**Kick-off: full-size bipedal humanoid robot**

University labs and integrators keep asking us for a humanoid that they can buy from our catalogue and program themselves. They want a person-sized machine that walks among their benches and handles ordinary tools. We plan for 200 a year.

**What it must do**
- 42 driven axes in all, with five-finger hands and a camera in the head.
- Stand 1.6 to 1.9 m tall, and walk down a 700 mm aisle with its arms hanging.
- Weigh 73 kg.
- Hold 4 kg in each hand at full stretch, with the grip at least 650 mm from the shoulder.
- With both hands loaded, work from a crouch with the knees bent 60 degrees, climb 200 mm steps, and stoop briefly to lift.
- Walk at 1 m/s on level floors.
- Run 3 hours at an average of 450 W from a 48 V supply. Batteries are changed without tools while the robot stays awake.

**Where it lives**
- Indoors, 10 to 35 °C, with workshop dust.
- No rail above 60 V DC, so that students may work on it.
- Customers test under a hoist with a two-leg sling, whose snap hooks are of 10 mm stock. With its drives off the robot hangs limp, so that people can pose it by hand.
- A latching stop button of the usual kind for a 22 mm panel hole cuts all drives and leaves the computers on.

**Money**
- Build cost at most €65,000 each, with no more than €150,000 for tooling before the first delivery.

**Who makes it**
We assemble, wire and test in our own hall. Regional suppliers offer casting, sheet metal, forging, plastics and rubber moulding, extrusion, machining, printing, welding, circuit boards and surface treatment. Motors, gears and bearings come from specialists.

**Design reasoning**

## What 42 axes must carry

Six axes to a leg, seven to an arm, three in the neck and one in the waist make 30; two bought hands add six each. Hip at 860 mm, waist at 1,000 and crown at 1,729 suit benches made for people.

The pieces add up to an estimated 83 kg, ten over target. I work the loads at 83 kg, plus 8 kg in the hands.

| Axis | Needed, N m | Rated / peak | Set by |
|---|---|---|---|
| Hip roll, on one leg | 75 kg × 9.81 × 0.077 m = 57 | 66 / 195 | motor |
| Hip pitch, stoop with level torso | about 120 | 97 / 285 | motor; brief only |
| Hip yaw | no steady load | 66 / 195 | motor |
| Knee, 60° crouch | 397 N × 0.20 m = 80 | 97 / 285 | motor |
| Knee, 200 mm step | 844 N × 0.265 m = 224 | 97 / 285 | peak |
| Ankle pitch / roll | see below | 38 / 110, 34 / 100 | motors |
| Waist | no steady load upright | 52 / 107 | gear |
| Shoulder pitch, roll | load 29 + arm 17 = 46 | 52 / 107 | gear |
| Arm twist, elbow | 22, 24 | 28 / 57 | gear |
| Forearm twist, wrists | up to 12 | 16 / 37 | gear |
| Neck | 2 kg × 9.81 × 0.06 m = 1.2 | 5.4 / 19 | gear |

## Choices that shape the body

| Choice | Taken | Alternative | Why it loses |
|---|---|---|---|
| Leg gears | planetary, about 25:1 (42:1 at the ankles), 686°/s at the knee | strain wave, 100:1 | 171°/s; a 1 m/s walk bends and straightens the knee 60° in about 0.4 s, 300°/s on average |
| Hip roll axes | 98 mm apart | above each leg, 260 mm apart | 116 N m on one leg, against 66 rated |
| Knee drive | in the upper thigh, with a linkage | on the knee axis | 2.3 kg of motor and gear swing at 420 mm from the hip instead of 247: 0.40 kg m² against 0.14 |
| Ankle | two drives in the shank, with rods | one drive on each axis | pitch would have 19 N m rated instead of 38 |
| Shoulder pitch drive | through the torso's side plate | outside it | 45 mm more on each side: 710 mm, too wide for the aisle |

## One joint, seven sizes

Each €100 saved on a joint saves €3,000 a robot. So all 30 joints share one layout: frameless motor, gear, crossed roller bearing, hollow shaft, and driver board under the rear cover. Seven sizes use five motors, and smaller kinds share whole motor ends. Arms, neck and waist have strain wave gears, which are compact; legs have three planetary stages. Lip seals keep dust out at the outputs.

## Knee and ankle linkages

The knee's crank, link and lever form a parallelogram, so torque passes 1:1. With 45 mm cranks the link carries 285 / 0.045 = 6.3 kN in mid-range, and 6.3 / sin 22° = 17 kN at the ends of travel. Crank and lever are therefore 42CrMo4, with 2 mm fillets at their 20 mm stubs. A stop on the thigh meets the lever 3° past straight, well short of the dead centre.

At the ankle, 60 mm cranks pull rods 108 mm apart. Together they pitch the foot; opposed, they roll it. Rated torque holds the weight on one foot up to 38 / 883 N = 43 mm ahead of the ankle, peak torque up to 125 mm. The toe is at 170 mm, so the robot can't balance on one toe.

## Waist and hoist

A loaded stoop puts an estimated 172 N m on the waist. A separate 55 × 120 × 15 crossed roller ring takes it: 2 × 172 / 0.085 = 4.0 kN, or about 4.5 kN with the weight, of a static 29.5. The waist drive only turns the torso, through five dowels.

Two bars of 10 mm rod stand on the neck bridge. Each leaves a hook 17 mm of height and about 28 mm between its nuts. They stand 146 mm apart and the head is 188 mm wide, so a plain two-leg sling would press on it. Each robot therefore has a spreader beam in its box: a 30 × 30 × 3 steel tube, welded to end plates whose holes lie 640 mm apart. The sling's hooks go into the upper holes, and its legs must be at least 640 mm long. From the lower holes two webbing legs with snap hooks of 10 mm stock lead to the bars, 450 mm with the hooks. Turned aside and bowed, the head reaches 154 mm from the neck's axis at a height where these legs hang 180 mm out; tipped back, it stays 40 mm under the beam with the sling taut, and 10 mm with 30 mm of slack. An arm raised straight up would strike a webbing leg, so no arm is raised overhead on the sling; the drives still need a limit that enforces this.

The sling is kept within 30 mm of taut, and the hoist follows a crouch. If hoist and sling give 1 mm for each 200 N, a fall with loaded hands then pulls 893 N × 4.8 = 4.3 kN. That is 2.5 kN on each webbing leg, so legs and hooks are bought for a working load of 3 kN. The beam sees less than 30 MPa, but the neck bridge about 200 of the 240 at which it yields. With a give of only 1 mm for each 330 N it would yield, so before release the bridge must be thickened or a shock absorber added to the sling. The beam counts in the build cost, not in the robot's weight.

## Materials, and what each process asks

| Pieces | Material | Process | Demand on the shape |
|---|---|---|---|
| Joint housings, arm tubes | 6061-T6 | turned, drilled | round, reached from both ends |
| Output flanges, rotor shafts | 7075-T6 | turned, drilled or milled | bearing seats in line |
| Pelvis, leg and arm frames, feet | 7075-T6 | milled from plate | open pockets, tool-sized corners |
| Torso plates, pelvis front | 6061-T6 | milled from plate | flat; holes in the edges need a jig |
| Knee cranks and levers, ankle cranks and crosses | 42CrMo4 | milled | knee stubs in one piece with the web |
| Ankle rods | 7075-T6 | bright bar, faced and tapped | plain cylinder |
| Hip, thigh and shoulder shells | ABS | injection moulded | 0.8° draft, walls of 2 to 2.2 mm |
| Other shells and covers | PA12 | powder printed | no draft; bosses anywhere |
| Soles | natural rubber | pressed | hollows open straight up or down |

Tooling money decides the shells. Ten shell moulds and one for the sole take about €110,000, if I assume €10,000 each. Moulding the 26 kinds of printed piece as well would add €260,000. So only the hip, thigh and shoulder shells are moulded.

## Power, computers and leads

Two 48 V, 15 Ah packs hold 1,440 Wh. Each slides onto its own dock behind two thumb screws, so one keeps the robot awake while the other is changed. Braking current returns to the packs; if they can't take it, a chopper holds the rail at 57 V. The stop button's two contacts each hold on one of two transistor banks in series. Either bank cuts all drives.

Three computers stand before the packs, each with a fan above it. Power and CAN run from joint to joint through the hollow shafts, and part at plugs between joints. Every supply wire is sized for the fuse before it. Some leads still run outside, as at the wrists and neck.

Joints, hands, force sensors, packs, computers and camera are tested before fitting; all but the joints are bought complete.

## Building and service

1. Build and test the joints.
2. Build legs, arms and head on their own lines, threading leads before each joint closes.
3. Fit waist and roll drives to the pelvis, then the waist ring, torso floor and power board.
4. Add the torso's sides, wall and shelf, then computers, neck bridge, legs, arms and head.
5. Slide in the packs, and close back and chest.

A limb comes off at one bolt circle and its plugs, once the covers and any second bearing cheek are off. A leg's four dowels there sit in retaining compound, which must be warmed first.

## Check against the brief

- **42 axes:** met, 30 + 12, with five-finger hands and a camera in the head.
- **Height:** met, 1,729 mm in a range of 1,600 to 1,900.
- **700 mm aisle:** met standing, about 620 mm over the wrists with the arms 5° out to clear the hips; sway in walking is to be tested.
- **73 kg:** missed, about 83 kg estimated. Steel cranks, third gear stages and larger bearings cost the weight. Before release, frames, joint housings and cranks would have to lose ten kilograms between them, with their strength worked out anew, and I see no cheap way: will the buyer take 83 kg?
- **4 kg in each hand:** grip at 748 mm against 650, met; torque is within rating, 46 of 52 N m at the shoulder; heating and the bought hand's hold are to be tested.
- **Crouch and steps:** within rated and peak torque; to be tested.
- **Stoop:** above the hip's rating, so brief only; to be tested.
- **1 m/s:** to be tested.
- **3 hours:** 1,440 / 450 = 3.2 h on nominal charge, but three hours take 94% of it. What cold or aged packs yield isn't shown; it and the 450 W are to be measured, and larger packs fitted if they fall short.
- **Battery change:** met without tools. A pack joins the bus only once their voltages agree, so the handover from a flat pack to a full one while awake has to be worked out before release, then tested.
- **48 V supply, 60 V limit:** met, 57 V at the chopper.
- **Hoist:** the hooks fit, and met with the spreader beam in the box, whose legs pass the turned head by 180 − 154 = 26 mm; a plain two-leg sling alone would press on the head. The catching of a fall is to be tested once the neck bridge is thickened or the sling has a shock absorber.
- **Limp hanging:** there are no brakes; the effort to pose the 100:1 arm joints by hand is to be tested.
- **Stop button:** it latches, fits a 22 mm hole, cuts all drives and leaves the computers on, but a safe stop off the sling is missed, since it drops the robot. Before release the button must be made to lower it to the floor under power and then cut the drives, after a set time that no computer can stretch. A timer for each transistor bank and the way down from each pose have to be worked out; how long the drives must stay live is to be tested on the sling.
- **Dust and temperature:** the open cable tubes and the rear covers' notches for the plugs lead to the driver boards, so seals round leads and plugs have to be worked out; both are to be tested.
- **200 a year, €65,000 and tooling:** moulds take about €110,000 of the €150,000 on my assumption; the build is not costed. Pieces, moulds and assembly hours have to be priced before release. Shared joints and few moulds serve them.

None of the changes named above is in the model yet: it still has the frames, joint housings and cranks of the 83 kg robot, and its stop button still cuts the drives without first lowering the robot. The spreader beam, a loose piece in the box, isn't drawn in it either.

Other weak spots: peak torque at the very ends of the knee's travel loads its drive bearing to about its static rating, so the drive's torque must be limited there before release. The ankle has its full ±30° of roll only between 0 and 30° of forward shank lean. Hip yaw needs the legs apart for its full range.

design.py (build123d, millimetres) builds the pieces and their assembly, and ends with product, the parts list, where each made piece names the folder of its shop programs. Its other words: bodies: what moves as one, the first standing still; joins: how the copies of a body hold; joints: a tree, each at 0 in the pose drawn; loops: pins that close a linkage; couples: gears, screws, belts and cables; order: each copy with the way it comes from, and how far; show: about six seconds of the product at work; yearly: how many are made in a year; spec: the ratings, loads, sizes and flows of such a product; drives: what moves each axis; tools: tool points with their payload; balances: it walks, flies, swims or balances; harnesses: wires and cables with their ends, holds and runs, cut to length; tolerances: datums, sizes and fits that matter, by piece. Part 1 of 6:

FILE: design.py
"""Full-size electric humanoid with 42 driven axes, limp as it hangs from its lifting bars.

It faces -y, and its left is +x. Each link is drawn upright about its own joint, for the left side.
"""

import math
from bisect import bisect
from collections import defaultdict
from dataclasses import dataclass, replace
from functools import cache
from itertools import accumulate

from build123d import *


LEFT, RIGHT, BACK, FORE, UP, DOWN = (1, 0, 0), (-1, 0, 0), (0, 1, 0), (0, -1, 0), (0, 0, 1), (0, 0, -1)

# Skeleton
HIP_HEIGHT = 917  # hanging, with the lowest toe just clear of the floor
ROLL_X = 49  # hip roll axis from the middle
LEG_X = 130  # the leg's centre line
YAW_DROP = 163  # hip pitch axis to the face of the hip yaw module
THIGH = 420
SHANK = 385
ANKLE_HEIGHT = 55
WAIST_RISE = 140  # hip to the face of the waist module
SHOULDER_Z = 345  # above the waist
SHOULDER_X = 222  # shoulder roll axis from the middle
UPPER_ARM = 296
ELBOW_LEAD = 22  # the elbow axis stands forward of the arm's line
FOREARM = 200
WRIST = 74
NECK_Y, NECK_Z = 15, 446  # face of the neck yaw module on the torso
NECK = 204  # from there to the neck pitch axis
HEAD_RISE = 14  # neck roll axis above the pitch axis

# Axis, range from the upright stance, and the angles at which the left and the right side hang
AXES = {
    "waist": (UP, -160, 160, 0, 0),
    "hip roll": (FORE, -45, 45, -6, -9.5),
    "hip pitch": (LEFT, -160, 120, 1, -10),
    "hip yaw": (UP, -60, 60, -22, -33),
    "knee": (LEFT, 0, 137, 14, 33),
    "ankle pitch": (LEFT, -70, 30, 0, 12),
    "ankle roll": (FORE, -30, 30, 0, 0),
    "shoulder pitch": (LEFT, -170, 170, 0, 0),
    "shoulder roll": (FORE, -15, 150, 4, 5),
    "arm twist": (UP, -170, 170, 0, 0),
    "elbow": (LEFT, -150, 15, 0, 0),
    "forearm twist": (UP, -170, 170, 0, 0),
    "wrist pitch": (LEFT, -45, 60, 0, 0),
    "wrist roll": (FORE, -75, 95, 0, -2),
    "neck yaw": (UP, -90, 90, 0, 0),
    "neck pitch": (LEFT, -25, 25, 22, 22),
    "neck roll": (FORE, -26, 26, 0, 0),
}

# Fits
PLAY = 0.04  # off a pilot
CARRIER_PLAY = 0.05  # off the spigot in a planet carrier
TIGHT = 0.01  # on both seats of a thin bearing, which are finished to 0.005
PRESS = 0.03
HEAVY_PRESS = 0.05  # in a reamed hole
BOND = 0.05
SLIDE = 0.02  # on the seat of an outer ring that slides or is bonded
# A dowel is pressed into one piece and slides into the other, whose hole leaves room for the position zones of both. Retaining compound
# takes up that play, but for the waist's dowels and those of the gear rings
DOWEL_PLAY, DOWEL_POSITION, PILOT_POSITION = 0.05, 0.02, 0.03
GEAR_DOWEL_PLAY = 0.06  # in a bought gear; the widest carrier has more, since its holes lie furthest apart
RUN = 0.06  # in a plain bush, as fitted
WAVE = 1.5  # fitted height of a wave washer
NIP = 0.2  # by which a seat is shorter than the bearing ring that is clamped on it; ring widths are up to 0.12 under size
# A clamp disc, and the lip of the smallest spacer, spring by a finer nip: their rings are ground to width, and their seats lie within this band either way
DISC_NIP, LIP_NIP, FACE_BAND = 0.04, 0.06, 0.012
PILOT = 1  # an output flange enters its link so far
GAP = 1  # between a link and the plate that carries its module
PITCH = {2: 0.4, 2.5: 0.45, 3: 0.5, 4: 0.7, 5: 0.8, 6: 1, 8: 1.25, 10: 1.5}
CLEARANCE = {2: 2.2, 2.5: 2.8, 3: 3.3, 4: 4.4, 5: 5.5, 6: 6.6, 8: 8.5, 10: 10.5}
COARSE_CLEARANCE = {3: 3.6}  # ISO 273, for screws that stand far apart in a printed piece
HEAD_D = {2: 3.8, 2.5: 4.5, 3: 5.5, 4: 7, 5: 8.5, 6: 10, 8: 13}  # ISO 4762
KEY = {2: 1.5, 2.5: 2, 3: 2.5, 4: 3, 5: 4, 6: 5, 8: 6, 10: 6}
SUNK_HEAD = 2.24  # ISO 10642, times the thread
LENGTHS = (4, 5, 6, 8, 10, 12, 14, 16, 18, 20, 22, 25, 28, 30, 35, 40, 45, 50)


def polar(d, angle):
    return d / 2 * math.cos(math.radians(angle)), d / 2 * math.sin(math.radians(angle))


def stock_length(most):
    return max(n for n in LENGTHS if n <= most + 0.01)


@dataclass(frozen=True)
class Screws:
    """Like screws: their heads bear at the seats and look along out, and they pass through grip before their thread begins.

    Every thread in metal gets medium thread locker, which also seals the holes of the output flanges.
    """

    size: float
    length: float
    out: tuple
    seats: tuple
    grip: float
    sunk: bool = False
    coarse: bool = False

    @property
    def piece(self):
        return f"{'Countersunk' if self.sunk else 'Cap'} screw M{self.size:g}x{self.length:g}"

    def on(self, plane):
        seats = tuple(tuple(plane.from_local_coords(s)) for s in self.seats)
        return replace(self, seats=seats, out=tuple(plane.from_local_coords(self.out) - plane.origin))


class Dowels(Screws):
    """Like dowel pins: their free ends are at the seats, and they stand by grip out of the piece that they are pressed into."""

    @property
    def piece(self):
        return f"Dowel pin {self.size:g}x{self.length:g}"

    @property
    def slide(self):
        """The hole for a free end."""
        return round(self.size + DOWEL_PLAY, 2)


@dataclass(frozen=True)
class Motor:
    od: float
    stack: float
    length: float  # over the end windings
    gap_d: float
    bore: float
    rim: float
    lead: float
    slots: int
    torque: float
    rpm: int
    grams: tuple  # stator, rotor


class Module:
    """Sizes of a joint module. The link that it turns lies on z = 0, its body along +z, and its outer socket looks along +x."""

    def __init__(self, name, **sizes):
        self.name, self.series, self.shares = name, "ultra-flat", {}
        self.stages, self.nested, self.disc, self.cover_d = (), False, 1.5, sizes["od"]
        self.sockets, self.link_pins, self.link_dowels, self.ring_dowels = (0,), None, None, None
        self.ring_d, self.relief = sizes["motor"].od, sizes["motor"].od - 2  # the gear's pilot, and the bore before the stator's shoulder
        self.case_screw, self.sunk, self.past_wall, self.gear_pin_play, self.outer_nip = 3, True, 0, GEAR_DOWEL_PLAY, NIP
        self.__dict__.update(sizes)
        motor = self.motor
        self.planetary, self.rear = bool(self.stages), self.owner("rear cover")
        if self.planetary:
            self.ratio = round(math.prod(1 + ring / sun for _, ring, sun in self.stages), 2)
            self.first_pitch_d, *_, self.pitch_d = (module * ring for module, ring, _ in self.stages)
            self.sun_d = self.stages[0][0] * (self.stages[0][2] + 2)
        self.face = GAP + self.plate
        self.roller_end = self.roller_z + self.roller[2]
        self.nip = NIP if self.planetary else DISC_NIP  # the gear's output and ring bear on the bearing's rings first, so that their screws clamp these
        self.spigot_d = self.spigot - (CARRIER_PLAY if self.planetary else PLAY)
        self.boss_z = self.roller_end + (0 if self.planetary else self.disc)
        self.gear_end = self.gear_z + self.gear_w
        self.wall_end = self.gear_end + self.wall
        self.stack_z = self.wall_end + 1 + (motor.length - motor.stack) / 2
        self.shield_z = self.wall_end + motor.length + 1.8
        self.shield_end = self.shield_z + 2.5
        self.case_end = self.shield_z + 2
        self.front_ball_z = self.wall_end + 18 if self.nested else self.gear_end + 1
        self.wave_z = self.shield_end - 0.8 - WAVE
        self.rear_ball_z = self.wave_z - self.ball[2]
        self.shaft_z = self.front_ball_z - self.stub
        self.board_z = self.shield_end + 3.4
        self.cable_hole, self.tube_wall = max(self.tube + 1, 10.5), 0.5 if self.tube < 15 else 0.6
        self.board_d, self.board_hole = motor.od - 4, self.tube + 5
        self.end = self.board_z + self.room + self.lid
        self.lead_circle = motor.od / 2 - motor.rim + motor.gap_d / 2
        self.leads = [polar(self.lead_circle, 90 + k * 20) for k in (-1, 0, 1)]
        self.tracks = self.tube + 11, self.tube + 21  # the circles on which the encoder chips read the output's ring and the rotor's
        self.output_magnet_d = self.tracks[0] - 2
        self.track_z = self.board_z - 1.4  # 0.5 under the chips

        count, circle, size = self.ring
        spots = [polar(circle, 360 * k / count) for k in range(count)]
        self.ring_spots = spots
        seat, tip = (GAP, self.wall_end + self.past_wall) if self.sunk else (GAP + size + 0.2, self.wall_end - 2)
        self.mount = Screws(size, stock_length(tip - seat), DOWN, tuple((*p, seat) for k, p in enumerate(spots) if k % (count // 2)), self.gear_end - seat, self.sunk)
        size = self.case_screw
        length = stock_length(tip - self.face - size)
        seat = min(tip - length, self.face + size + 3, self.gear_z - 1.8)
        self.case_screws = Screws(size, length, DOWN, tuple((*p, seat) for p in spots[:: count // 2]), self.gear_end - seat)
        circle, size = self.inner
        count = self.output[0]
        length = stock_length(self.boss_z + self.boss + PILOT - size - 0.3)
        seat = self.boss_z + self.boss - length
        self.gear_screws = Screws(size, length, DOWN, tuple((*polar(circle, 360 * (k + 0.5) / count), seat) for k in range(count)), self.boss_z - seat)
        count, circle, size, length = self.gear_pins
        top = self.boss_z + self.boss
        self.gear_dowels = Dowels(size, length, UP, tuple((*polar(circle, 360 * k / count), top) for k in range(count)), top - self.roller_end + self.nip)
        if self.planetary:
            (count, circle, _), top = self.ring, self.gear_end - 0.3
            self.ring_dowels = Dowels(*self.ring_pins, UP, tuple((*polar(circle, a + k * 540 / count), top) for a in (0, 180) for k in (1, -1)), top - self.gear_z + self.outer_nip)
        if self.link_pins:
            angles, circle, size, length = self.link_pins
            self.link_dowels = Dowels(size, length, DOWN, tuple((*polar(circle, k * a), 0.5 - PILOT - length / 2) for a in angles for k in (1, -1)), length / 2 - 0.5)
        self.board_screws = Screws(2, 6, UP, tuple((*polar(motor.od - 11, a), self.board_z + self.board_t) for a in (42, 222)), self.board_t)
        size = self.lid_screw
        grip = self.end - size - self.case_end
        self.cover_screws = Screws(size, stock_length(grip + 2.6 * size), UP, tuple((*polar((self.rear.cover_d + motor.od) / 2, a), self.end - size) for a in (90, 215, 325)), grip)

    def owner(self, piece):
        """The module whose piece this one uses."""
        return next((other for other, pieces in self.shares.items() if piece in pieces), self)

    def shift(self, piece):
        """How much further back a shared piece lies here than in its own module."""
        other = self.owner(piece)
        return 0 if piece == "lip seal" else self.shield_end - other.shield_end if piece in MOTOR_END else self.gear_end - other.gear_end

    def output_screws(self, thick, flush=True):
        """The screws through a link so thick, countersunk where a counterbore would leave a thin floor; the one at +x is left out for the cable."""
        count, circle, size = self.output
        sunk = thick - PILOT < 1.6 * size + 0.5
        grip = thick - PILOT if sunk or not flush else min(thick - PILOT - size - 0.5, 8)
        seats = tuple((*polar(circle, 360 * k / count), -PILOT - grip) for k in range(1, count))
        return Screws(size, stock_length(grip + 2 * size + 1), DOWN, seats, grip, sunk)


# Frameless motors, wound for 48 V; the stacks of sizes 70 and 85 are made to length
MOTOR_50 = Motor(50, 8, 16, 35, 26, 1.6, 1.0, 18, 0.25, 5000, (84, 32))
MOTOR_60 = Motor(60, 10, 19, 43, 33, 1.8, 1.2, 18, 0.5, 4000, (140, 54))
MOTOR_70 = Motor(70, 15, 25, 51, 40, 2, 1.4, 18, 1.05, 3500, (240, 90))
MOTOR_85 = Motor(85, 26, 37, 63, 51, 2.2, 2, 18, 2.9, 2400, (510, 212))
MOTOR_115 = Motor(115, 25, 38, 87, 72, 2.8, 2.6, 24, 4.3, 2850, (921, 367))

# Joint modules: H with a strain wave gear, P with three planetary stages, of which the first two may nest in the rotor.
# Bearings are bore, outside, width; screw rings are count, circle, thread; pins are count or angles, circle, diameter, length; a gear ring's lie between its screws.
# Stages are module, teeth of the ring, teeth of the sun, from the motor on: the first sun clears the shaft, the others the cable tube.
# Torques are N m at the output; a strain wave gear's own are its rating at 2000 rpm and its limit as a mean; a planetary set passes 0.91 of its motor's
ENCODER_END = "rotor encoder ring", "output encoder ring", "cable guide"
MOTOR_END = "stator", "magnet rotor", "rotor shaft", "bearing shield", *ENCODER_END, "driver board", "rear cover"
REAR_58 = dict(motor=MOTOR_50, ball=(12, 18, 4), tube=9, shaft_bore=9.6, stub=5.5, wall=5, board_t=1.2, room=7.6, lid=1.2, lid_screw=2)
REAR_68 = dict(motor=MOTOR_60, cover_d=68, ball=(15, 21, 4), tube=11, shaft_bore=12, stub=6, wall=5, board_t=1.2, room=8.6, lid=1.2, lid_screw=2)
OUTPUT_45 = dict(nose=56, flange=45, seal=52, roller=(40, 56, 8), disc=3, inner=(25, 3))
FRONT_68 = dict(**OUTPUT_45, od=72, ring_d=70, plate=5, roller_z=7.5, spigot=15, ring=(8, 64, 3), past_wall=4, output=(6, 33, 4), gear_pins=(6, 24, 2.5, 12))
NESTED = dict(nested=True, plate=7, roller_z=10, gear_z=23.5, gear_w=3.5, ring_pins=(4, 12), wall=9, ball=(20, 32, 7), tube=15, shaft_bore=16.5, stub=10, board_t=1.6, room=8.8, lid=1.5, lid_screw=3)
H58 = Module("H58", **REAR_58, od=58, plate=4, nose=36, flange=28, seal=33, roller=(25, 36, 5), roller_z=6.5, gear_z=19.5, gear_w=4.5, pitch_d=35.6, boss=3, spigot=11, outer_nip=LIP_NIP,
             ring=(8, 44, 3), output=(6, 19, 3), inner=(17, 2.5), gear_pins=(1, 19, 2.5, 10), ratio=100, rated=5.4, peak=19, gear_torques=(5.4, 7.7), gear_grams=(32, 12, 22))
H62 = Module("H62", **REAR_58, od=62, ring_d=60, plate=4.5, nose=46, flange=38, seal=43, roller=(35, 46, 5), roller_z=7.5, gear_z=21.5, gear_w=5, pitch_d=43.2, boss=3.5, spigot=15,
             ring=(8, 54, 3), output=(6, 28, 4), inner=(21, 3), gear_pins=(3, 19.5, 2.5, 10), ratio=100, rated=16, peak=37, gear_torques=(16, 27), gear_grams=(52, 20, 36), shares={H58: MOTOR_END})
H80 = Module("H80", **OUTPUT_45, od=80, motor=MOTOR_70, plate=6, roller_z=8.5, ball=(20, 27, 4), tube=15, shaft_bore=16.5, stub=8,
             gear_z=33.5, gear_w=7.5, pitch_d=50.8, boss=4, spigot=19, ring=(10, 64, 3), output=(10, 33, 4), gear_pins=(5, 24, 2.5, 12), wall=5,
             board_t=1.6, room=8.3, lid=2, lid_screw=2.5, series="high-torque", ratio=100, rated=52, peak=107, gear_torques=(52, 64), gear_grams=(140, 40, 80))
H68 = Module("H68", **REAR_68, **FRONT_68, gear_z=26.5, gear_w=6, pitch_d=50.8, boss=3.5, ratio=100, rated=28, peak=57, gear_torques=(28, 34), gear_grams=(78, 28, 54), shares={H80: ("lip seal",)})
P68 = Module("P68", **REAR_68, **FRONT_68, gear_z=30.5, gear_w=3.5, boss=4.5, ring_pins=(2.5, 10), link_pins=((90,), 37, 3, 12),
             stages=((0.5, 92, 40), (0.5, 92, 36), (0.5, 92, 36)), rated=19, peak=55, gear_grams=(150, 150, 6), shares={H68: (*MOTOR_END, "motor housing"), H80: ("lip seal",)})
P96 = Module("P96", **NESTED, od=96, motor=MOTOR_85, nose=68, flange=55, seal=62, roller=(50, 80, 13), ring_d=93, relief=82, boss=6, spigot=20,
             ring=(10, 87, 4), sunk=False, case_screw=2.5, output=(8, 41, 5), inner=(30, 5), gear_pins=(4, 30, 4, 12), link_pins=((67.5, 112.5), 46, 5, 16),
             stages=((0.5, 78, 48), (0.5, 78, 48), (0.8, 84, 32)), rated=66, peak=195, gear_grams=(255, 290, 14), shares={H80: ENCODER_END})
P126 = Module("P126", **NESTED, od=126, motor=MOTOR_115, nose=94, flange=75, seal=82, roller=(70, 100, 13), ring_d=118, relief=113.4, boss=8, spigot=25, sockets=(0, 180),
              ring=(10, 108, 5), output=(8, 58, 6), inner=(44, 6), gear_pins=(4, 44, 5, 16), gear_pin_play=0.15, link_pins=((67.5, 112.5), 64, 6, 16),
              stages=((0.6, 100, 44), (0.6, 100, 62), (1, 92, 48)), rated=97, peak=285, gear_grams=(360, 600, 22), shares={H80: ENCODER_END})
MODULES = H58, H62, H68, P68, H80, P96, P126


def chain(ways, plus="+48V"):
    """The pins of a limb's plugs, with so many contacts for each pole."""
    return *[plus] * ways, *["GND"] * ways, "CANH", "CANL"


FUSES = {"PACK": 80, "LEG": 30, "ANKLE": 10, "WAIST": 10, "INERTIAL": 2, "ARM": 15, "ELBOW": 10, "FOREARM": 5, "NECK": 2}  # amps; every wire and contact behind a fuse bears them
FUSED_BOARDS = {"waist": ("J1", "INERTIAL"), "shoulder roll": ("J2", "ELBOW"), "elbow": ("J2", "FOREARM")}  # these joints' boards have a fuse before the socket of a thinner lead
SOCKET_WIDTH = {"H58": 16, "H68": 20, "H80": 27, "P96": 33, "P126": 33}  # notch in the rear cover
LEG_SOCKET, ANKLE_SOCKET = ("Micro-Fit 1x8", chain(3), FUSES["LEG"]), ("Micro-Fit 1x6", chain(2, "ANKLE"), FUSES["ANKLE"])  # plug, pins, amps
SOCKETS = {"H58": ("Pico-Lock 4", chain(1), FUSES["FOREARM"]), "H68": ("Pico-Lock 6", chain(2), FUSES["ANKLE"]), "H80": ("Micro-Fit 1x6", chain(2), FUSES["ARM"]), "P96": LEG_SOCKET, "P126": LEG_SOCKET}
UNIT_PLUG = "Nano-Fit 1x4"  # 250 V and 6 A, on the bought units that a branch feeds
MOUTHS = {"JST GH 4": (6.6, 4.6, 3.2), "JST GH 12": (16.6, 4.6, 3.2), UNIT_PLUG: (11.4, 4.4, 6.2), "XT30": (10.6, 5.6, 6.2), "XT60": (15.9, 8.6, 8.2), "USB-C": (8.9, 3.2, 6.7)}  # sockets of bought units
DOGS = (5, 3)  # width and depth of the two slots by which a nested rotor keys its sun, which is bonded on as well
DOG_PLAY = 0.15  # off the sun's dogs; the retaining compound fills it
# A planetary ring is centred by its pilot alone. Its dowels stand in radial slots, whose flanks take the torque
RING_SLOT, RING_DOWEL_POSITION = (0.1, 0.4), 0.04  # a slot's width over its dowel, and the length of its flanks; the zone in which each dowel lies
SEAL_SQUEEZE = (0.2, 0.3)  # on the diameters of a seal's lip and rim
JOURNAL = 4.5  # on the rear cover of a strain wave module, for the idler cheek's bearing


def board_socket(m, ref, fused=None, fuse=None):
    """Plug, pins and amps of a driver board's socket. The forearm's lead leaves the elbow by a four-way plug, which doesn't fit that board's inlet."""
    plug, pins, amps = ANKLE_SOCKET if ref == "J3" else SOCKETS["H58" if (ref, fuse) == (fused, "FOREARM") else m.rear.name]
    return plug, [fuse if (ref, pin) == (fused, "+48V") else pin for pin in pins], amps


def inner_socket(m):
    """The angle and the radius at which the mouth of a driver board's inner socket looks toward the cable tube."""
    return 300 if len(m.sockets) > 1 else 180, {50: 12, 60: 15, 70: 19, 85: 26, 115: 38}[m.motor.od]


def station(origin, rear, socket):
    return Plane(origin=origin, z_dir=rear, x_dir=socket)


# Pelvis
ROLL_Y = 50
PELVIS_FRONT = -43
ROLL_SOCKET = polar(2, 126)
ROLL_SEATS = [station((k * ROLL_X, ROLL_Y, 0), FORE, (k * ROLL_SOCKET[0], 0, ROLL_SOCKET[1])) for k in (1, -1)]
WAIST_SEAT = station((0, 0, WAIST_RISE), DOWN, (*polar(2, 216), 0))
WAIST_BUSH_SEAT = WAIST_SEAT.offset(H80.end + JOURNAL - 5)  # grips the legs' trunk where it leaves the module
# The module only turns the torso, by dowels that slide in its floor. Heights count from the module's face
WAIST_RING, WAIST_RING_Z, WAIST_RING_LANDS = (55, 120, 15), 7, (77, 93)  # the lands end and begin at these diameters
WAIST_PLANE = Plane.XY.offset(WAIST_RISE)
WAIST_DISC, DRIVE_PLATE = 125, 21.5
WAIST_RING_SCREWS = Screws(5, 16, UP, tuple((*polar(105, 22.5 + 45 * k), WAIST_RING_Z + 9.6) for k in range(8)), 9.6)
WAIST_DOWELS = Dowels(5, 16, UP, tuple((*polar(44, 72 * k), DRIVE_PLATE + 8) for k in range(5)), 8)
POST_Z = -42
BROW_SCREWS = Screws(4, 16, FORE, tuple((x, PELVIS_FRONT - 6, WAIST_RISE - 7) for x in (-34, 34)), 6, True)
PELVIS_RIB, SHELF_HORN = 12, 36  # ribs behind the frame, and the depth of the shelf at its two rear corners
WAIST_SHELF_SCREWS = [Screws(5, 30, BACK, tuple((x, ROLL_Y - GAP + PELVIS_RIB, WAIST_RISE - drop) for x in (-36, 36)), P96.plate + PELVIS_RIB, True) for drop in (8, 30)]
POST_FRONT_SCREW = Screws(6, 16, FORE, ((0, PELVIS_FRONT - 6, POST_Z),), 6, True)
POST_REAR_SCREW = Screws(6, 16, BACK, ((0, ROLL_Y - GAP, POST_Z),), P96.plate, True)
IMU_X, IMU_Z = -24, 68
IMU_SOCKET = station((IMU_X - 16, PELVIS_FRONT - 13, IMU_Z), RIGHT, UP)
IMU_SCREWS = Screws(2.5, 8, FORE, tuple((IMU_X, PELVIS_FRONT - 9, IMU_Z + z) for z in (-11, 11)), 3)

# Hip
PITCH_X = -22  # face of the hip pitch module from the leg's centre line
ROLL_BRACKET = (15, 10, 36)  # thickness of its rear arm and of its disc, and half the height of their corner
ROLL_SWEEP = 142  # it turns within this circle about the pitch axis, over the yaw module
PLUG_POCKET = (15, 7)  # width and depth of the bed of the leg's plug pair in that arm
PITCH_SEAT = station((PITCH_X, 0, 0), LEFT, DOWN)
YAW_SEAT = station((0, 0, -YAW_DROP), UP, (*polar(2, 36), 0))
# The frame's two rails cradle the pitch module and run out into its plate beside the screws
CRADLE, CRADLE_FILLET, RAIL_RUNOUT = P126.od + 3, 2, (-24, 20)  # its bore and the fillet at its root; z and radius of the run-out
CRADLE_GUSSET = (30, -59, 10)  # y of its inner end, z of its underside, which lets the yaw module pass, and its height
HIP_SHELL_SCREWS = [Screws(3, 8, (0, k, 0), ((4, k * 61.5, -78), (4, k * 61.5, -120)), 2.5) for k in (-1, 1)]

# Thigh and knee
KNEE_Z = YAW_DROP - THIGH
KNEE_DRIVE = (-10, -84)  # y and z of the knee module in the thigh
KNEE_SEAT = station((-34, *KNEE_DRIVE), LEFT, UP)
KNEE_CRANK, KNEE_PHASE = 45, 25  # radius, and degrees forward of upright with the leg straight
KNEE_LINK = math.hypot(KNEE_DRIVE[0], KNEE_DRIVE[1] - KNEE_Z)
# The link pulls 6 kN at peak torque in mid-range and 17 kN at the ends; the needle bearing beside it takes 1.4 times that, the ball bearing 0.4
KNEE_NEEDLE, KNEE_BALL, THRUST_WASHER = (40, 55, 17), (40, 62, 12), (42, 66, 1.5)
LEVER_X = (-43, -34)  # faces of crank and lever
NEEDLE_X, BALL_X = LEVER_X[1] + THRUST_WASHER[2] + 0.1, 25  # where each bearing begins
LEVER_SHOULDER = NEEDLE_X + 0.3  # keeps the inner ring off the thrust washer
KNEE_BOSS, LEVER_END = (63, -14), -11.5  # diameter and face of the needle bearing's boss; the lever's seat in the shank
CRANK_PIN, LINK_BUSH, LINK_EYE = (20, 25, 10.5), (25, 28, 10), 18.5  # the hardened ring on each pin, and the bush that runs on it
PIN_FILLET, LEVER_EYE, CRANK_BORE = 2, 21, 42  # at the root of each pin; radius of the web round it; the bore that lightens the crank
WEB_REACH = KNEE_CRANK - 4  # to the middle of that web
# So many degrees past straight the lever's flank meets a lug on the thigh; its ends along that flank, its thickness and its height
KNEE_OVERRUN, KNEE_STOP = 3, (27, 46, 8, 6)
THIGH_TOP = 14
# A box joins the thigh's two plates, and a rib as high as the boss takes the needle bearing's load straight into it
THIGH_BOX, THIGH_BOX_POCKET = ((-46, -147), (-32, -211), (-17, -211), (20, -150)), ((-39, -159), (-31, -198), (-13, -198), (10, -159))  # corners; a screw stands in each of the box's
THIGH_RIB_SCOOP = (38, -200, 30)  # y, z and radius of the rib's hollow rear face
THIGH_BUSH, THIGH_BUSH_SEAT = (6, 10), station((32, 0, -7.5), LEFT, UP)  # bore and hole of the bush that grips the lead
THIGH_PLATE_SCREWS = Screws(6, 20, LEFT, (*((37, y, -THIGH_TOP / 2) for y in (-44, -29, 29)), *((37, *p) for p in THIGH_BOX)), 7, True)
KNEE_CIRCLE, KNEE_BORE = 26, 14
SHANK_TIE = (9, 0, -30)  # holds the lead on the floor of its groove, just under the knee
KNEE_LEVER_SCREWS = Screws(8, 35, RIGHT, tuple((LEVER_END - 23, *polar(KNEE_CIRCLE, 30 + 120 * k)) for k in range(3)), 23)
KNEE_DOWELS = Dowels(8, 20, LEFT, tuple((LEVER_END + 10, *polar(KNEE_CIRCLE, 90 + 120 * k)) for k in range(3)), 10)
KNEE_HUB_SCREWS = Screws(5, 20, LEFT, tuple((29, *polar(KNEE_CIRCLE, 90 + 120 * k)) for k in range(3)), 11)
THIGH_SHELL_SCREWS = [Screws(3, 8, out, ((-14, y, -THIGH_TOP / 2), (4, y, -THIGH_TOP / 2)), 2.5) for out, y in ((FORE, -56.5), (BACK, 40.5))]
KNEE_SHELL_SCREWS = [Screws(3, 8, out, ((x, 20, -196), (x, 20, -214)), 2.5) for out, x in ((RIGHT, -35.5), (LEFT, 39.5))]

# Shank, ankle and foot
SHANK_HALF = 20
ANKLE_DRIVES = ((1, 10, -155), (-1, 7, -238))  # the side of each crank, and its y and z
ANKLE_FACE, CRANK_HUB = 31, 6  # the modules' faces from the middle; thickness of a crank's hub
ANKLE_SEATS = [station((k * ANKLE_FACE, y, z), (-k, 0, 0), UP) for k, y, z in ANKLE_DRIVES]
ANKLE_COVER = (-23, 20, -25, 25, 5)
ANKLE_CRANK, ANKLE_PHASE = 60, 12  # radius of cranks and heel lever, and degrees above level
HEEL = polar(2 * ANKLE_CRANK, ANKLE_PHASE)
ROD_X = 54
RODS = [math.hypot(y, z + SHANK) for _, y, z in ANKLE_DRIVES]
ROD_END, ROD_END_NECK = (20, 20, 24), 11.5  # ball, its width over the necks, and from its centre to the rod; the necks leave 34 degrees each way
CROSS = (12, 18, 12)  # half sizes
PITCH_PIN, ROLL_PIN = 12, 10
COLLAR = 1.1  # room for the collar of a bush, with its end float
HEEL_SEATS, HEEL_LUGS = (14, 15), (14, 21)  # diameters of the heel shaft in its two lugs, and their faces from the middle
SHANK_SHELL_SCREWS = [Screws(3, 8, (k, 0, 0), ((k * 22.5, -20, -112), (k * 22.5, 1, -338)), 2.5, coarse=True) for k in (-1, 1)]
FOOT_TOP, FOOT_PLATE = -27, 8
LUG, LUG_ROUND = 11, 10  # from the bore of a lug on the foot to its sides and top, and its corners
SOLE_OUTLINE = ((0, 48, 40), (0, -100, 48), (0, -132, 38))  # circles at heel, ball and toe
WELT, WELT_Z = 1.5, -40  # a step runs round the sole
TOE_CAP_SCREWS = Screws(3, 8, UP, ((-16, -52, FOOT_TOP + 2.5), (16, -52, FOOT_TOP + 2.5)), 2.5)

# Torso
FLOOR_Z, SIDE_X, SIDE_T, SHELF_Z, SIDE_TOP = 30, 112, 8, 268, 408
TORSO_Y = (-70, 92)
WALL_Y = -16  # front of the wall between computers and packs
SHOULDER_FACE = 164
SHOULDER_SEAT = station((SHOULDER_FACE, 0, SHOULDER_Z), RIGHT, DOWN)
NECK_SEAT = station((0, NECK_Y, NECK_Z), DOWN, FORE)
SIDE_OUT = SIDE_X + SIDE_T
FLOOR_RING_SCREWS = Screws(5, 18, UP, tuple((*polar(65, 22.5 + 45 * k), FLOOR_Z) for k in range(8)), FLOOR_Z - WAIST_RING_Z - WAIST_RING[2], True)
TRUNK_BUSH_SEAT = Plane.XY.offset(FLOOR_Z + 15)  # grips the legs' trunk above the waist, on the axis
TRUNK_CLAMP_SCREWS = Screws(4, 12, UP, tuple((0, y, FLOOR_Z + 5) for y in (31, 44)), 5)
FLOOR_SCREWS = Screws(4, 16, LEFT, tuple((SIDE_OUT, y, FLOOR_Z - 4) for y in (-55, -10, 35, 78)), SIDE_T, True)
SHELF_SCREWS = Screws(3, 16, LEFT, tuple((SIDE_OUT, y, SHELF_Z + 3) for y in (-55, 30, 78)), SIDE_T, True)
WALL_SCREWS = Screws(3, 16, LEFT, tuple((SIDE_OUT, WALL_Y + 3, z) for z in (105, 245)), SIDE_T, True)
BRIDGE_SCREWS = Screws(5, 18, LEFT, tuple((SIDE_OUT, y, SIDE_TOP - 8) for y in (-22, -2, 40)), SIDE_T, True)
CUP_SCREWS = Screws(4, 16, LEFT, tuple((SIDE_OUT + 8, polar(97, 60 * k)[0], SHOULDER_Z + polar(97, 60 * k)[1]) for k in range(6)), 8)
CHEST_SCREWS = Screws(3, 8, FORE, tuple((k * 116, TORSO_Y[0] - 2.5, z) for k in (1, -1) for z in (70, 292)), 2.5, coarse=True)
BACK_SCREWS = Screws(3, 8, BACK, tuple((k * 116, TORSO_Y[1] + 2.5, z) for k in (1, -1) for z in (288, 345)), 2.5)
BRIDGE_SLOPE = 28  # degrees
BAR, BAR_BEND = (10, 44, 22), 13  # lifting bar: rod, span, height
BAR_X, BRIDGE_FLAT, BRIDGE_T = 73, 40, 8
BAR_SEAT = Plane(origin=(BAR_X, NECK_Y, NECK_Z - GAP - (BAR_X - BRIDGE_FLAT) * math.tan(math.radians(BRIDGE_SLOPE))), z_dir=UP).rotated((0, BRIDGE_SLOPE, 0))
BAR_THREAD, BAR_NUTS = (-19, 7), (5, 8.4)  # on its legs, from the top of the bridge; heights of the nuts above and under it
PACK = (98, 94, 236)
PACK_X, PACK_Y = 61, -2
DOCK, DOCK_RISE = (36, 13), 70  # the nose of a pack's dock, and its height over the floor
DOCK_SEAT = station((PACK_X, WALL_Y, FLOOR_Z + DOCK_RISE), BACK, LEFT)
DOCK_SCREWS = Screws(3, 8, DOWN, ((-24, 0, -2), (24, 0, -2)), 2)
CHARGE_SOCKET = station((0, PACK[1] + 14, 110), BACK, LEFT)
PACK_SCREW = Screws(4, 12, BACK, tuple((PACK_X + x, TORSO_Y[1] + 4, FLOOR_Z - 4) for x in (-22, 22)), 4)
POWER_BOARD, POWER_CORNER = (204, 76, -60), 22  # width, depth, and the y of its middle; its front corners are cut off so far
POWER_SCREWS = Screws(3, 8, UP, tuple((x, y, FLOOR_Z + 6.6) for x, y in ((-80, -27), (0, -27), (80, -27), (-87, -76), (87, -76), (-15, -89), (15, -89))), 1.6)


def branch(name, x, y):
    ways = {"LEG": 3, "ARM": 2}.get(name[:3], 1)
    return f"Micro-Fit 2x{ways + 1}", (*[name] * ways, *["GND"] * ways, "CANH_" + name, "CANL_" + name), (x, y)


BRANCHES, LAMP_PINS = ("LEG_L", "LEG_R", "WAIST", "ARM_L", "ARM_R", "NECK"), ("AUX", "GND")
PACK_PINS = *["BUS"] * 4, *["GND"] * 4, "CANH_WAIST", "CANL_WAIST"
STOP_PINS, MONITOR_PINS = ("STOP_A", "GND", "AUX", "STOP_B"), ("SENSE_MID", "SENSE_RAIL", "RUN", "GND")
POWER_SOCKETS = {  # plug, pins, and the place on the board
    "J1": ("Mega-Fit 2x4", PACK_PINS[:-2], (PACK_X, 14)), "J2": ("Mega-Fit 2x4", PACK_PINS[:-2], (-PACK_X, 14)),
    "J3": branch("LEG_L", 21, 16), "J4": branch("LEG_R", -21, 16), "J5": branch("WAIST", 0, 12),
    "J6": branch("ARM_L", 68, -6), "J7": branch("ARM_R", -68, -6), "J8": branch("NECK", 72, -29),
    "J9": ("Micro-Fit 2x3", ("PC",) * 3 + ("GND",) * 3, (0, -29)),
    "J10": ("JST PH 4", LAMP_PINS * 2, (54, -31)), "J11": ("JST PH 2", LAMP_PINS, (-60, -31)),
    "J12": ("JST PH 5", STOP_PINS, (-73, -31)),  # five ways, so that no fan can take the stop button's place
    "J13": ("JST PH 2", LAMP_PINS, (30, -31)),
    "J14": ("JST GH 12", tuple(pair + name for name in BRANCHES for pair in ("CANH_", "CANL_")), (-32, -32)),
    "J15": ("JST GH 2", PACK_PINS[-2:], (86, 14)), "J16": ("JST GH 2", PACK_PINS[-2:], (-86, 14)),
    "J17": ("JST GH 4", MONITOR_PINS, (-49, -32)),
}
COMPUTER, FINS = (56, 64, 120), (13, 4, 2.8, 24)  # the air ways in its front: count, pitch, width and depth
COMPUTER_X, COMPUTER_Z = (-60, 0, 60), 186
COMPUTER_SCREWS = Screws(3, 8, FORE, tuple((x, WALL_Y - 2, COMPUTER_Z + z) for x in COMPUTER_X for z in (-66, 66)), 2)
COMPUTER_SOCKETS = {
    "supply": ("XT30", station((14, -30, -60), DOWN, LEFT)), "bus": ("JST GH 12", station((-12, -32, -60), DOWN, LEFT)), "monitor": ("JST GH 4", station((-2, -22, -60), DOWN, LEFT)),
    "uplink": ("JST GH 4", station((19, -8, 60), UP, BACK)), "downlink": ("JST GH 4", station((-19, -8, 60), UP, BACK)),
    "loudspeaker": ("JST GH 4", station((-9, -9, 60), UP, BACK)), "microphone": ("JST GH 4", station((-2, -9, 60), UP, BACK)),
    "camera": ("USB-C", station((7, -9, 60), UP, BACK)),
}
# Over each computer a fan draws about 4 l/s up through its fins, which a shroud closes in: 60 W warm them by about 30 K
FAN, FAN_Y, SHELF_FRONT, SHROUD_WALL = 50, -62, -89, 1.6
FAN_SCREWS = Screws(3, 20, UP, tuple((x + k * math.copysign(20, x), FAN_Y - k * 20, SHELF_Z + 21) for x in COMPUTER_X for k in (-1, 1)), 15)
SHROUD_SCREWS = Screws(3, 8, FORE, tuple((x, SHELF_FRONT - SHROUD_WALL, SHELF_Z + 3) for x in (-30, 30)), SHROUD_WALL)
LAMP_D, LAMP_Y, LAMP_Z = 66, -104, 277
LAMP_SCREWS = Screws(3, 6, FORE, ((-18, LAMP_Y - 1.6, LAMP_Z), (18, LAMP_Y - 1.6, LAMP_Z)), 1.6)
CHEST_TOP = 322
MIC_Y = -88
MIC_SCREWS = Screws(3, 8, UP, ((-80, MIC_Y + 4, CHEST_TOP + 4), (80, MIC_Y + 4, CHEST_TOP + 4)), 4)
SPEAKER_Z = 372
SPEAKER_SCREWS = Screws(3, 8, FORE, ((-34, -34, NECK_Z - 5), (34, -34, NECK_Z - 5)), 2)
STOP_Y, STOP_Z = 116, 330

# Arm
SHOULDER_FOOT = SHOULDER_X - SHOULDER_FACE
SHOULDER_HALF, ELBOW_HALF, WRIST_HALF = 45, H68.end / 2, (H62.end + 0.5) / 2  # from the middle of each hinge to its output cheek
SHOULDER_CHEEK, ELBOW_CHEEK, WRIST_CHEEK = 8, 7, 4.5
TWIST_DROP, FOREARM_DROP = 58, 52  # hinge to the face of the twist module below it
ARM_ROLL_SEAT = station((0, -SHOULDER_HALF, 0), BACK, RIGHT)
ELBOW_SEAT = station((ELBOW_HALF, 0, 0), RIGHT, (0, *polar(2, 67.5)))
WRIST_PITCH_SEAT = station((WRIST_HALF, 0, 0), RIGHT, UP)
WRIST_ROLL_SEAT = station((0, WRIST_HALF, -WRIST), FORE, UP)
ELBOW_NECK, WRIST_NECK = 62, 38  # hinge to the end of the tube above it
ELBOW_CUP, ELBOW_POST = (H68.od + 0.5, H68.od + 5), (16, 33)  # bore and outside of the bracket's cup round the module; faces of the post above it
ELBOW_BARREL = 81
ARM_TUBE = (84, 80, UPPER_ARM - TWIST_DROP - ELBOW_NECK)  # outside, bore, length
FOREARM_TUBE = (66, 62.4, FOREARM - FOREARM_DROP - WRIST_NECK)
WRIST_ROUND = H62.od / 2 + 0.7  # of the plates that carry the wrist modules
ARM_TUBE_SCREWS = [Screws(3, 10, (*polar(2, a), 0), ((*polar(ARM_TUBE[0] - 0.4, a), 5 - ARM_TUBE[2]),), 1.8, True) for a in range(30, 360, 60)]
FOREARM_TUBE_SCREWS = [Screws(3, 8, (*polar(2, a), 0), ((*polar(FOREARM_TUBE[0], a), 5 - FOREARM_TUBE[2]),), 1.8, True) for a in range(45, 360, 90)]
SHOULDER_IDLER_SCREWS = Screws(4, 16, BACK, tuple((x, SHOULDER_HALF + 6, 6 - TWIST_DROP) for x in (-14, 14)), 6.5, True)
ELBOW_IDLER_SCREWS = Screws(4, 16, RIGHT, tuple((-ELBOW_HALF - 7, ELBOW_LEAD + y, 5 - FOREARM_DROP) for y in (-12, 12)), 6.5, True)
WRIST_IDLER_SCREWS = Screws(3, 10, RIGHT, tuple((-WRIST_HALF - 5, y, -37) for y in (-7, 7)), 5, True)
HAND_IDLER_SCREWS = Screws(3, 10, FORE, tuple((x, -WRIST_HALF - 5, -42) for x in (-7, 7)), 5, True)
SHOULDER_SHELL_SCREWS = [Screws(3, 6, (0, k, 0), tuple((x, y, -34) for x in (-16, 16)), 1.2) for k, y in ((-1, -54.2), (1, 52.2))]
ELBOW_SHELL_SCREWS = [Screws(3, 8, RIGHT, ((ELBOW_POST[0] - 2.5, 34, 50),), 2.5), Screws(3, 8, LEFT, tuple((ELBOW_POST[1] + 2.5, y, 52) for y in (12, 24)), 2.5)]
ELBOW_CAP_SCREWS = Screws(3, 8, LEFT, ((ELBOW_HALF + 9.5, -2, -27), (ELBOW_HALF + 9.5, 27, -22)), 2.5)
SENSOR_Z, SENSOR = -54, (56, 34)  # the force sensor's top below the wrist roll axis; its diameter and height
SENSOR_SOCKETS, PALM_SOCKET = [station((0, 28, SENSOR_Z - z), BACK, LEFT) for z in (13, 24)], station((0, 26, -13.6), BACK, LEFT)
SENSOR_SCREWS = Screws(3, 16, UP, tuple((*polar(42, a), SENSOR_Z + 10) for a in range(45, 360, 90)), 10)
HAND_Z = SENSOR_Z - SENSOR[1]
HAND_SCREWS = [Screws(3, 8, (*polar(2, a), 0), ((*polar(51.4, a), HAND_Z - 5),), 3.6, True) for a in range(45, 360, 90)]
KNUCKLES = ((-30, -121), (-10, -124), (10, -122), (30, -120))  # y and z under the hand's collar
FINGER_X, FINGER_CURL, FINGER_RANGE = 3, 48, 85
THUMB_ROOT, THUMB_SWING, THUMB_BEND = (-25, -32, -52), 12, 16

# Neck and head
COLUMN, COLUMN_FLOOR = 64, 5.5
FORK_X = (45, 52)
FORK_SCREWS = Screws(4, 12, UP, tuple((x, y, COLUMN + 6) for x in (-16, 16) for y in (-19, 19)), 6)
FORK_IDLER_SCREWS = Screws(2.5, 10, RIGHT, tuple((-FORK_X[1] - 3, y, NECK + z) for y, z in (polar(28, a) for a in (90, 210, 330))), 3)
NOD_X = FORK_X[0] - PILOT
NOD_SEAT = station((NOD_X, 0, 0), RIGHT, UP)
TILT_Y = -40
TILT_SEAT = station((0, TILT_Y, 0), FORE, UP)
CAMERA, CAMERA_Y, SHELF_TOP = (124, 26, 29), -120, -30  # the shelf lies under the neck roll axis
CAMERA_SOCKET = station((50, CAMERA_Y + CAMERA[1] / 2, -3), BACK, LEFT)
CAMERA_SCREWS = Screws(3, 20, DOWN, ((-22, CAMERA_Y, SHELF_TOP - 4), (22, CAMERA_Y, SHELF_TOP - 4)), 16, True)
HEAD_SEAM = 24
VISOR_FIELD, VISOR_HOLES = (-62, 62, -25, 34, 12), ((-48, -20), (48, -20))  # a sunk field inside the visor's rim, with a hole in each lower corner
HEAD_FRONT_SCREWS = Screws(3, 6, DOWN, tuple((x, y, SHELF_TOP - 6) for x in (-26, 26) for y in (-70, -96)), 2)
HEAD_REAR_SCREWS = Screws(3, 8, BACK, ((-64, HEAD_SEAM + 4, 35), (64, HEAD_SEAM + 4, 35)), 4, coarse=True)

# Shells. Upright rows are z, x from and to, y from and to, fullness; lying rows are y, z from and to, x from and to, fullness
WALL, DRAFT, SEAM = 2.2, 0.8, 0.4
FRONT, REAR = 0, 1  # halves
WRAP = 3  # padded wraps
ARM_BAND, ARM_BAND_PITCH = 58, 61  # two on each upper arm
HIP_ROWS = [(-135, -64, 71, -69, 69, 3.2), (-105, -60, 73, -69, 69, 3.8), (-72, -54, 74, -69, 69, 5), (-40, -50, 73, -69, 69, 9), (2, -50, 71, -69, 69, 14), (70, -50, 71, -69, 69, 14)]
THIGH_SEAM = -10
THIGH_ROWS = [(*row, THIGH_SEAM) for row in ((-182.2, -65, 63, -73, 50, 4.8), (-140, -68, 72, -84, 62, 4.4), (-84, -69, 75, -87, 67, 4.2), (-30, -70, 73, -79, 68, 3.3), (26, -69, 71, -70, 70, 2.7))]
KNEE_ROWS = [(KNEE_Z - 44, -61, 56, -44, 44, 8), (KNEE_Z + 4, -61, 56, -46, 44, 8), (-219, -63, 59, -62, 45, 6), (-182.4, -65, 63, -73, 50, 4.5)]
SHANK_ROWS = [(-366, -28, 28, -22, 22, 5), (-335, -29, 29, -25, 25, 5), (-280, -31, 31, -34, 45, 5), (-235, -31, 31, -38, 55, 5), (-160, -31, 31, -38, 55, 5),
              (-105, -25, 25, -37, 44, 7), (-60, -25, 25, -37, 37, 7), (6, -25, 25, -36, 36, 7)]
TOE_ROWS = [(-164, FOOT_TOP, -15, -29, 29, 2.4, FOOT_TOP), (-132, FOOT_TOP, -12, -34, 34, 2.4, FOOT_TOP), (-100, FOOT_TOP, -6, -42, 42, 2.4, FOOT_TOP), (-60, FOOT_TOP, -8, -39, 39, 2.3, FOOT_TOP), (-36, FOOT_TOP, -13, -37, 37, 2.3, FOOT_TOP)]
SHOULDER_ROWS = [(-112, -45, 45, -45, 45, 2), (-88, -46, 46, -52, 52, 2.5), (-58, -47, 47, -58, 58, 3.8), (-30, -49, 49, -58, 58, 5), (-2, -51, 51, -58, 58, 5), (50, -51, 51, -58, 58, 5)]
ELBOW_ROWS = [(0, -43, 43, -10, 40, 6), (22, -43, 43, -10, 49, 5), (41, -42, 42, -10, 58, 3), (51, -42, 42, -15, 62, 2.3), (ELBOW_NECK - 0.4, -42, 42, -20, 64, 2)]
CHEST_ROWS = [(44, -116, 116, -106, -20, 3.2), (66, -123, 123, -109, -20, 3.2), (180, -123, 123, -113, -20, 3), (265, -122, 122, -113, -20, 3), (CHEST_TOP, -122, 122, -107, -20, 3.4)]
HEAD_ROWS = [(-139, -40, 57, -84, 84, 5.2), (-92, -41, 62, -90, 90, 5), (-54, -41, 65, -94, 94, 4.5), (-16, -41, 61, -93, 93, 4.5), (42, -40, 55, -90, 90, 4.5)]


# Lofted bodies


def cross_section(x, y0, y1, z0, z1, n, mid, slope, side):
    """The outline across X at x: y0 to y1 wide at height mid, z0 to z1 high. n: 2 an ellipse, 3 full, 6 nearly square; (above, below) if they differ. Both halves lean in from mid by slope, the draft."""
    y, half, edges = (y0 + y1) / 2, (y1 - y0) / 2, []
    for high, power in zip((z1 - mid, z0 - mid), n if isinstance(n, tuple) else (n, n)):
        if abs(high) < 1e-6:
            edges.append(Edge.make_line((x, y1, mid), (x, y0, mid)))
            continue
        lean = min(slope * abs(high), 0.6 * half)
        turns = [k * math.pi / 400 for k in range(401)]
        rise = [abs(math.sin(t)) ** (2 / power) if 0 < k < 400 else 0 for k, t in enumerate(turns)]
        fine = [Vector(x, y + (half - lean * r) * math.copysign(abs(math.cos(t)) ** (2 / power), math.cos(t)), mid + high * r) for t, r in zip(turns, rise)]
        run = [0, *accumulate((b - a).length for a, b in zip(fine, fine[1:]))]
        spots = [(bisect(run, s := run[-1] * k / 12) - 1, s) for k in range(1, 12)]
        points = [fine[0], *(fine[i] + (fine[i + 1] - fine[i]) * ((s - run[i]) / (run[i + 1] - run[i])) for i, s in spots), fine[-1]]
        ways = [Vector(0, -lean, way * high).normalized() * (run[-1] / 12) for way in (1, -1)]
        edges.append(Edge.make_spline(points, ways, parameters=list(range(13)), scale=False))
    return Wire([edges[side < 0], Edge.make_line((x, y0, mid), (x, y1, mid))] if side else edges)

def rounded(s, depth, how):
    """Rows that close the end s over depth: a "dome", a barrel about "y" or "z" (which narrows at its tip, for draft), or "flat" with an edge of that radius."""
    x, y0, y1, z0, z1, n, mid = s
    y, out = (y0 + y1) / 2, []
    for f in (0.12, 0.2, 0.3, 0.4, 0.5, 0.6, 0.7, 0.8, 0.87, 0.93, 0.97, 0.99, 1):
        fy, fz = {"dome": (f, f), "y": (1, f), "z": (f, 1 - (1 - f) ** 4 * 1.3), "flat": (1, 1)}[how]
        edge = abs(depth) * (1 - f) * (how == "flat")
        out.append((x + depth * (1 - math.sqrt(1 - f * f)), y + (y0 - y) * fy + edge, y + (y1 - y) * fy - edge, mid + (z0 - mid) * fz + edge, mid + (z1 - mid) * fz - edge, n, mid))
    return out


def even(rows):
    """Rows at even steps, on curves that pass through the given ones and never overshoot them: a loft through uneven sections bulges."""
    flat = [(*r[:5], *(r[5] if isinstance(r[5], tuple) else (r[5], r[5])), r[6]) for r in rows]
    steps = [math.hypot(b[0] - a[0], max(abs(v - u) for u, v in zip(a[1:5], b[1:5]))) for a, b in zip(flat, flat[1:])]
    rates = [[(v - u) / h for u, v in zip(a, b)] for a, b, h in zip(flat, flat[1:], steps)]
    slopes = [rates[0], *([2 * p * q / (p + q) if p * q > 0 else 0 for p, q in zip(a, b)] for a, b in zip(rates, rates[1:])), rates[-1]]
    out, count = [], min(max(round(sum(steps) / 15), 20), 40)
    for i in range(count):
        s, k = i * sum(steps) / (count - 1), 0
        while k < len(steps) - 1 and s > steps[k]:
            s, k = s - steps[k], k + 1
        t, h = s / steps[k], steps[k]
        r = [(1 + 2 * t) * (1 - t) ** 2 * a + t * (1 - t) ** 2 * h * p + t * t * (3 - 2 * t) * b + t * t * (t - 1) * h * q for a, b, p, q in zip(flat[k], flat[k + 1], slopes[k], slopes[k + 1])]
        out.append((*r[:5], (r[5], r[6]), r[7]))
    return out


def laid(rows, wall, start, end, past):
    rows = [(*r[:5], r[5] if len(r) > 5 else 2.5, r[6] if len(r) > 6 else (r[3] + r[4]) / 2) for r in rows]
    if wall:
        slope = lambda k, i: (rows[min(k + 1, len(rows) - 1)][i] - rows[max(k - 1, 0)][i]) / (rows[min(k + 1, len(rows) - 1)][0] - rows[max(k - 1, 0)][0])
        rows = [(r[0], *(r[i] + wall * math.hypot(1, slope(k, i)) * (1 if i % 2 else -1) for i in range(1, 5)), *r[5:]) for k, r in enumerate(rows)]
    for way, how in ((1, start), (-1, end)):
        first, rest = (rows[0], rows[1:]) if way > 0 else (rows[-1], rows[-2::-1])
        first = (first[0] + way * (wall if how else -past * bool(wall)), *first[1:])
        rows = ((rounded(first, way * max(how[0] - wall, 1), how[1]) if how else [first]) + rest)[::way]
    return even(rows)


def body(rows, wall=0.0, start=None, end=None, side=0, past=1.0, draft=1.5, at=Plane.XY):
    """A smooth solid along X through rows (x, y0, y1, z0, z1, n, mid); n and mid may be left off; mid = z0 (a flat bottom) is for solid bodies with square or dome ends only.
    start, end: (depth, "dome", "y", "z" or "flat") closes that end inside the first or last x, round or with an edge radius, and the next row lies further in than depth; None cuts it square and leaves it open.
    With wall: the room inside, which runs past an open end. side: 1 or -1 gives only what lies above or below mid; a room then reaches 1 past it, so that a half shell is the one less the other. at: where X, Y and Z lie."""
    rows = [(*r[:6], r[6] - side * bool(wall)) for r in laid(rows, wall, start, end, past)]
    near = [(rows[max(k - 1, 0)], rows[min(k + 1, len(rows) - 1)]) for k in range(len(rows))]
    steep = [min(math.hypot(1, max(abs(b[1] - a[1]), abs(b[2] - a[2])) / (b[0] - a[0])), 4) for a, b in near]
    return Solid.make_loft([at * cross_section(*r, math.tan(math.radians(draft)) * s, side) for r, s in zip(rows, steep)])


UPRIGHT = Plane(origin=(0, 0, 0), x_dir=UP, z_dir=BACK)
LYING = Plane(origin=(0, 0, 0), x_dir=BACK, z_dir=UP)


def upright(rows, wall=0.0, draft=0, **ends):
    return body(rows, wall, draft=draft, at=UPRIGHT, **ends)


def lying(rows, wall=0.0, **ends):
    return body([(r[0], -r[4], -r[3], r[1], r[2], *r[5:]) for r in rows], wall, draft=0, at=LYING, **ends)


def grown(rows, by):
    return [(r[0], r[1] - by, r[2] + by, r[3] - by, r[4] + by, *r[5:]) for r in rows]


# Sketches


def disc(d, *spots):
    with BuildSketch() as sketch:
        with Locations(*(spots or [(0, 0)])):
            Circle(d / 2)
    return sketch.sketch


def block(u0, u1, v0, v1, r=0):
    return outline((u0, v0, r), (u1, v0, r), (u1, v1, r), (u0, v1, r))


def outline(*corners, bevel=False):
    """A polygon; a corner's third number is its radius, or its chamfer."""
    ends = []
    for k, corner in enumerate(corners):
        here, size = Vector(corner[:2]), corner[2] if len(corner) > 2 else 0
        back, on = ((Vector(corners[i % len(corners)][:2]) - here).normalized() for i in (k - 1, k + 1))
        reach = size if bevel else size / math.tan(math.radians(back.get_angle(on)) / 2)
        ends.append((here + back * reach, here + on * reach, -back))
    with BuildSketch() as sketch:
        with BuildLine():
            for (a, b, way), (c, _, _) in zip(ends, ends[1:] + ends[:1]):
                if (b - a).length > 1e-6:
                    Line(a, b) if bevel else TangentArc(a, b, tangent=way)
                if (c - b).length > 1e-6:
                    Line(b, c)
        make_face()
    return sketch.sketch


def belt(*wheels):
    """The outline of a belt that runs anticlockwise round circles (u, v, r); a negative radius presses it in."""
    spans = []
    for (u0, v0, r0), (u1, v1, r1) in zip(wheels, wheels[1:] + wheels[:1]):
        angle = math.atan2(v1 - v0, u1 - u0) - math.asin((r1 - r0) / math.hypot(u1 - u0, v1 - v0))
        out = Vector(math.sin(angle), -math.cos(angle))
        spans.append((Vector(u0, v0) + out * r0, Vector(u1, v1) + out * r1))
    with BuildSketch() as sketch:
        with BuildLine():
            for (a, b), (c, _) in zip(spans, spans[1:] + spans[:1]):
                Line(a, b)
                if (c - b).length > 1e-6:
                    TangentArc(b, c, tangent=b - a)
        make_face()
    return sketch.sketch


def slot(a, b, width):
    return belt((*a, width / 2), (*b, width / 2))


# Features, for use inside BuildPart

SKETCH_PLANES = {"x": Plane.YZ, "y": Plane.XZ, "z": Plane.XY}


def pad(along, a, b, sketch, mode=Mode.ADD):
    """Extrudes a sketch from a to b along an axis (the sketch is in the other two, in their order) or along a plane's normal."""
    plane = SKETCH_PLANES[along] if isinstance(along, str) else along
    way = -plane.z_dir if isinstance(along, str) and along == "y" else plane.z_dir
    return extrude(Pos(way * a) * (plane * sketch), amount=b - a, dir=way, mode=mode)


def cut(along, a, b, sketch):
    return pad(along, a, b, sketch, Mode.SUBTRACT)


def keep(along, a, b, sketch):
    return pad(along, a, b, sketch, Mode.INTERSECT)


def turned(*profile, at=Plane.XY, mode=Mode.ADD):
    """Revolves a profile of (diameter, z, chamfer) about the plane's normal."""
    sketch = outline(*((p[0] / 2, *p[1:]) for p in profile), bevel=True)
    return revolve(at * (Plane.XZ * sketch), Axis(at.origin, at.z_dir), mode=mode)


def ring(bore, od, z0, z1, edge=0, **where):
    return turned((bore, z0, edge * bool(bore)), (od, z0, edge), (od, z1, edge), (bore, z1, edge * bool(bore)), **where)
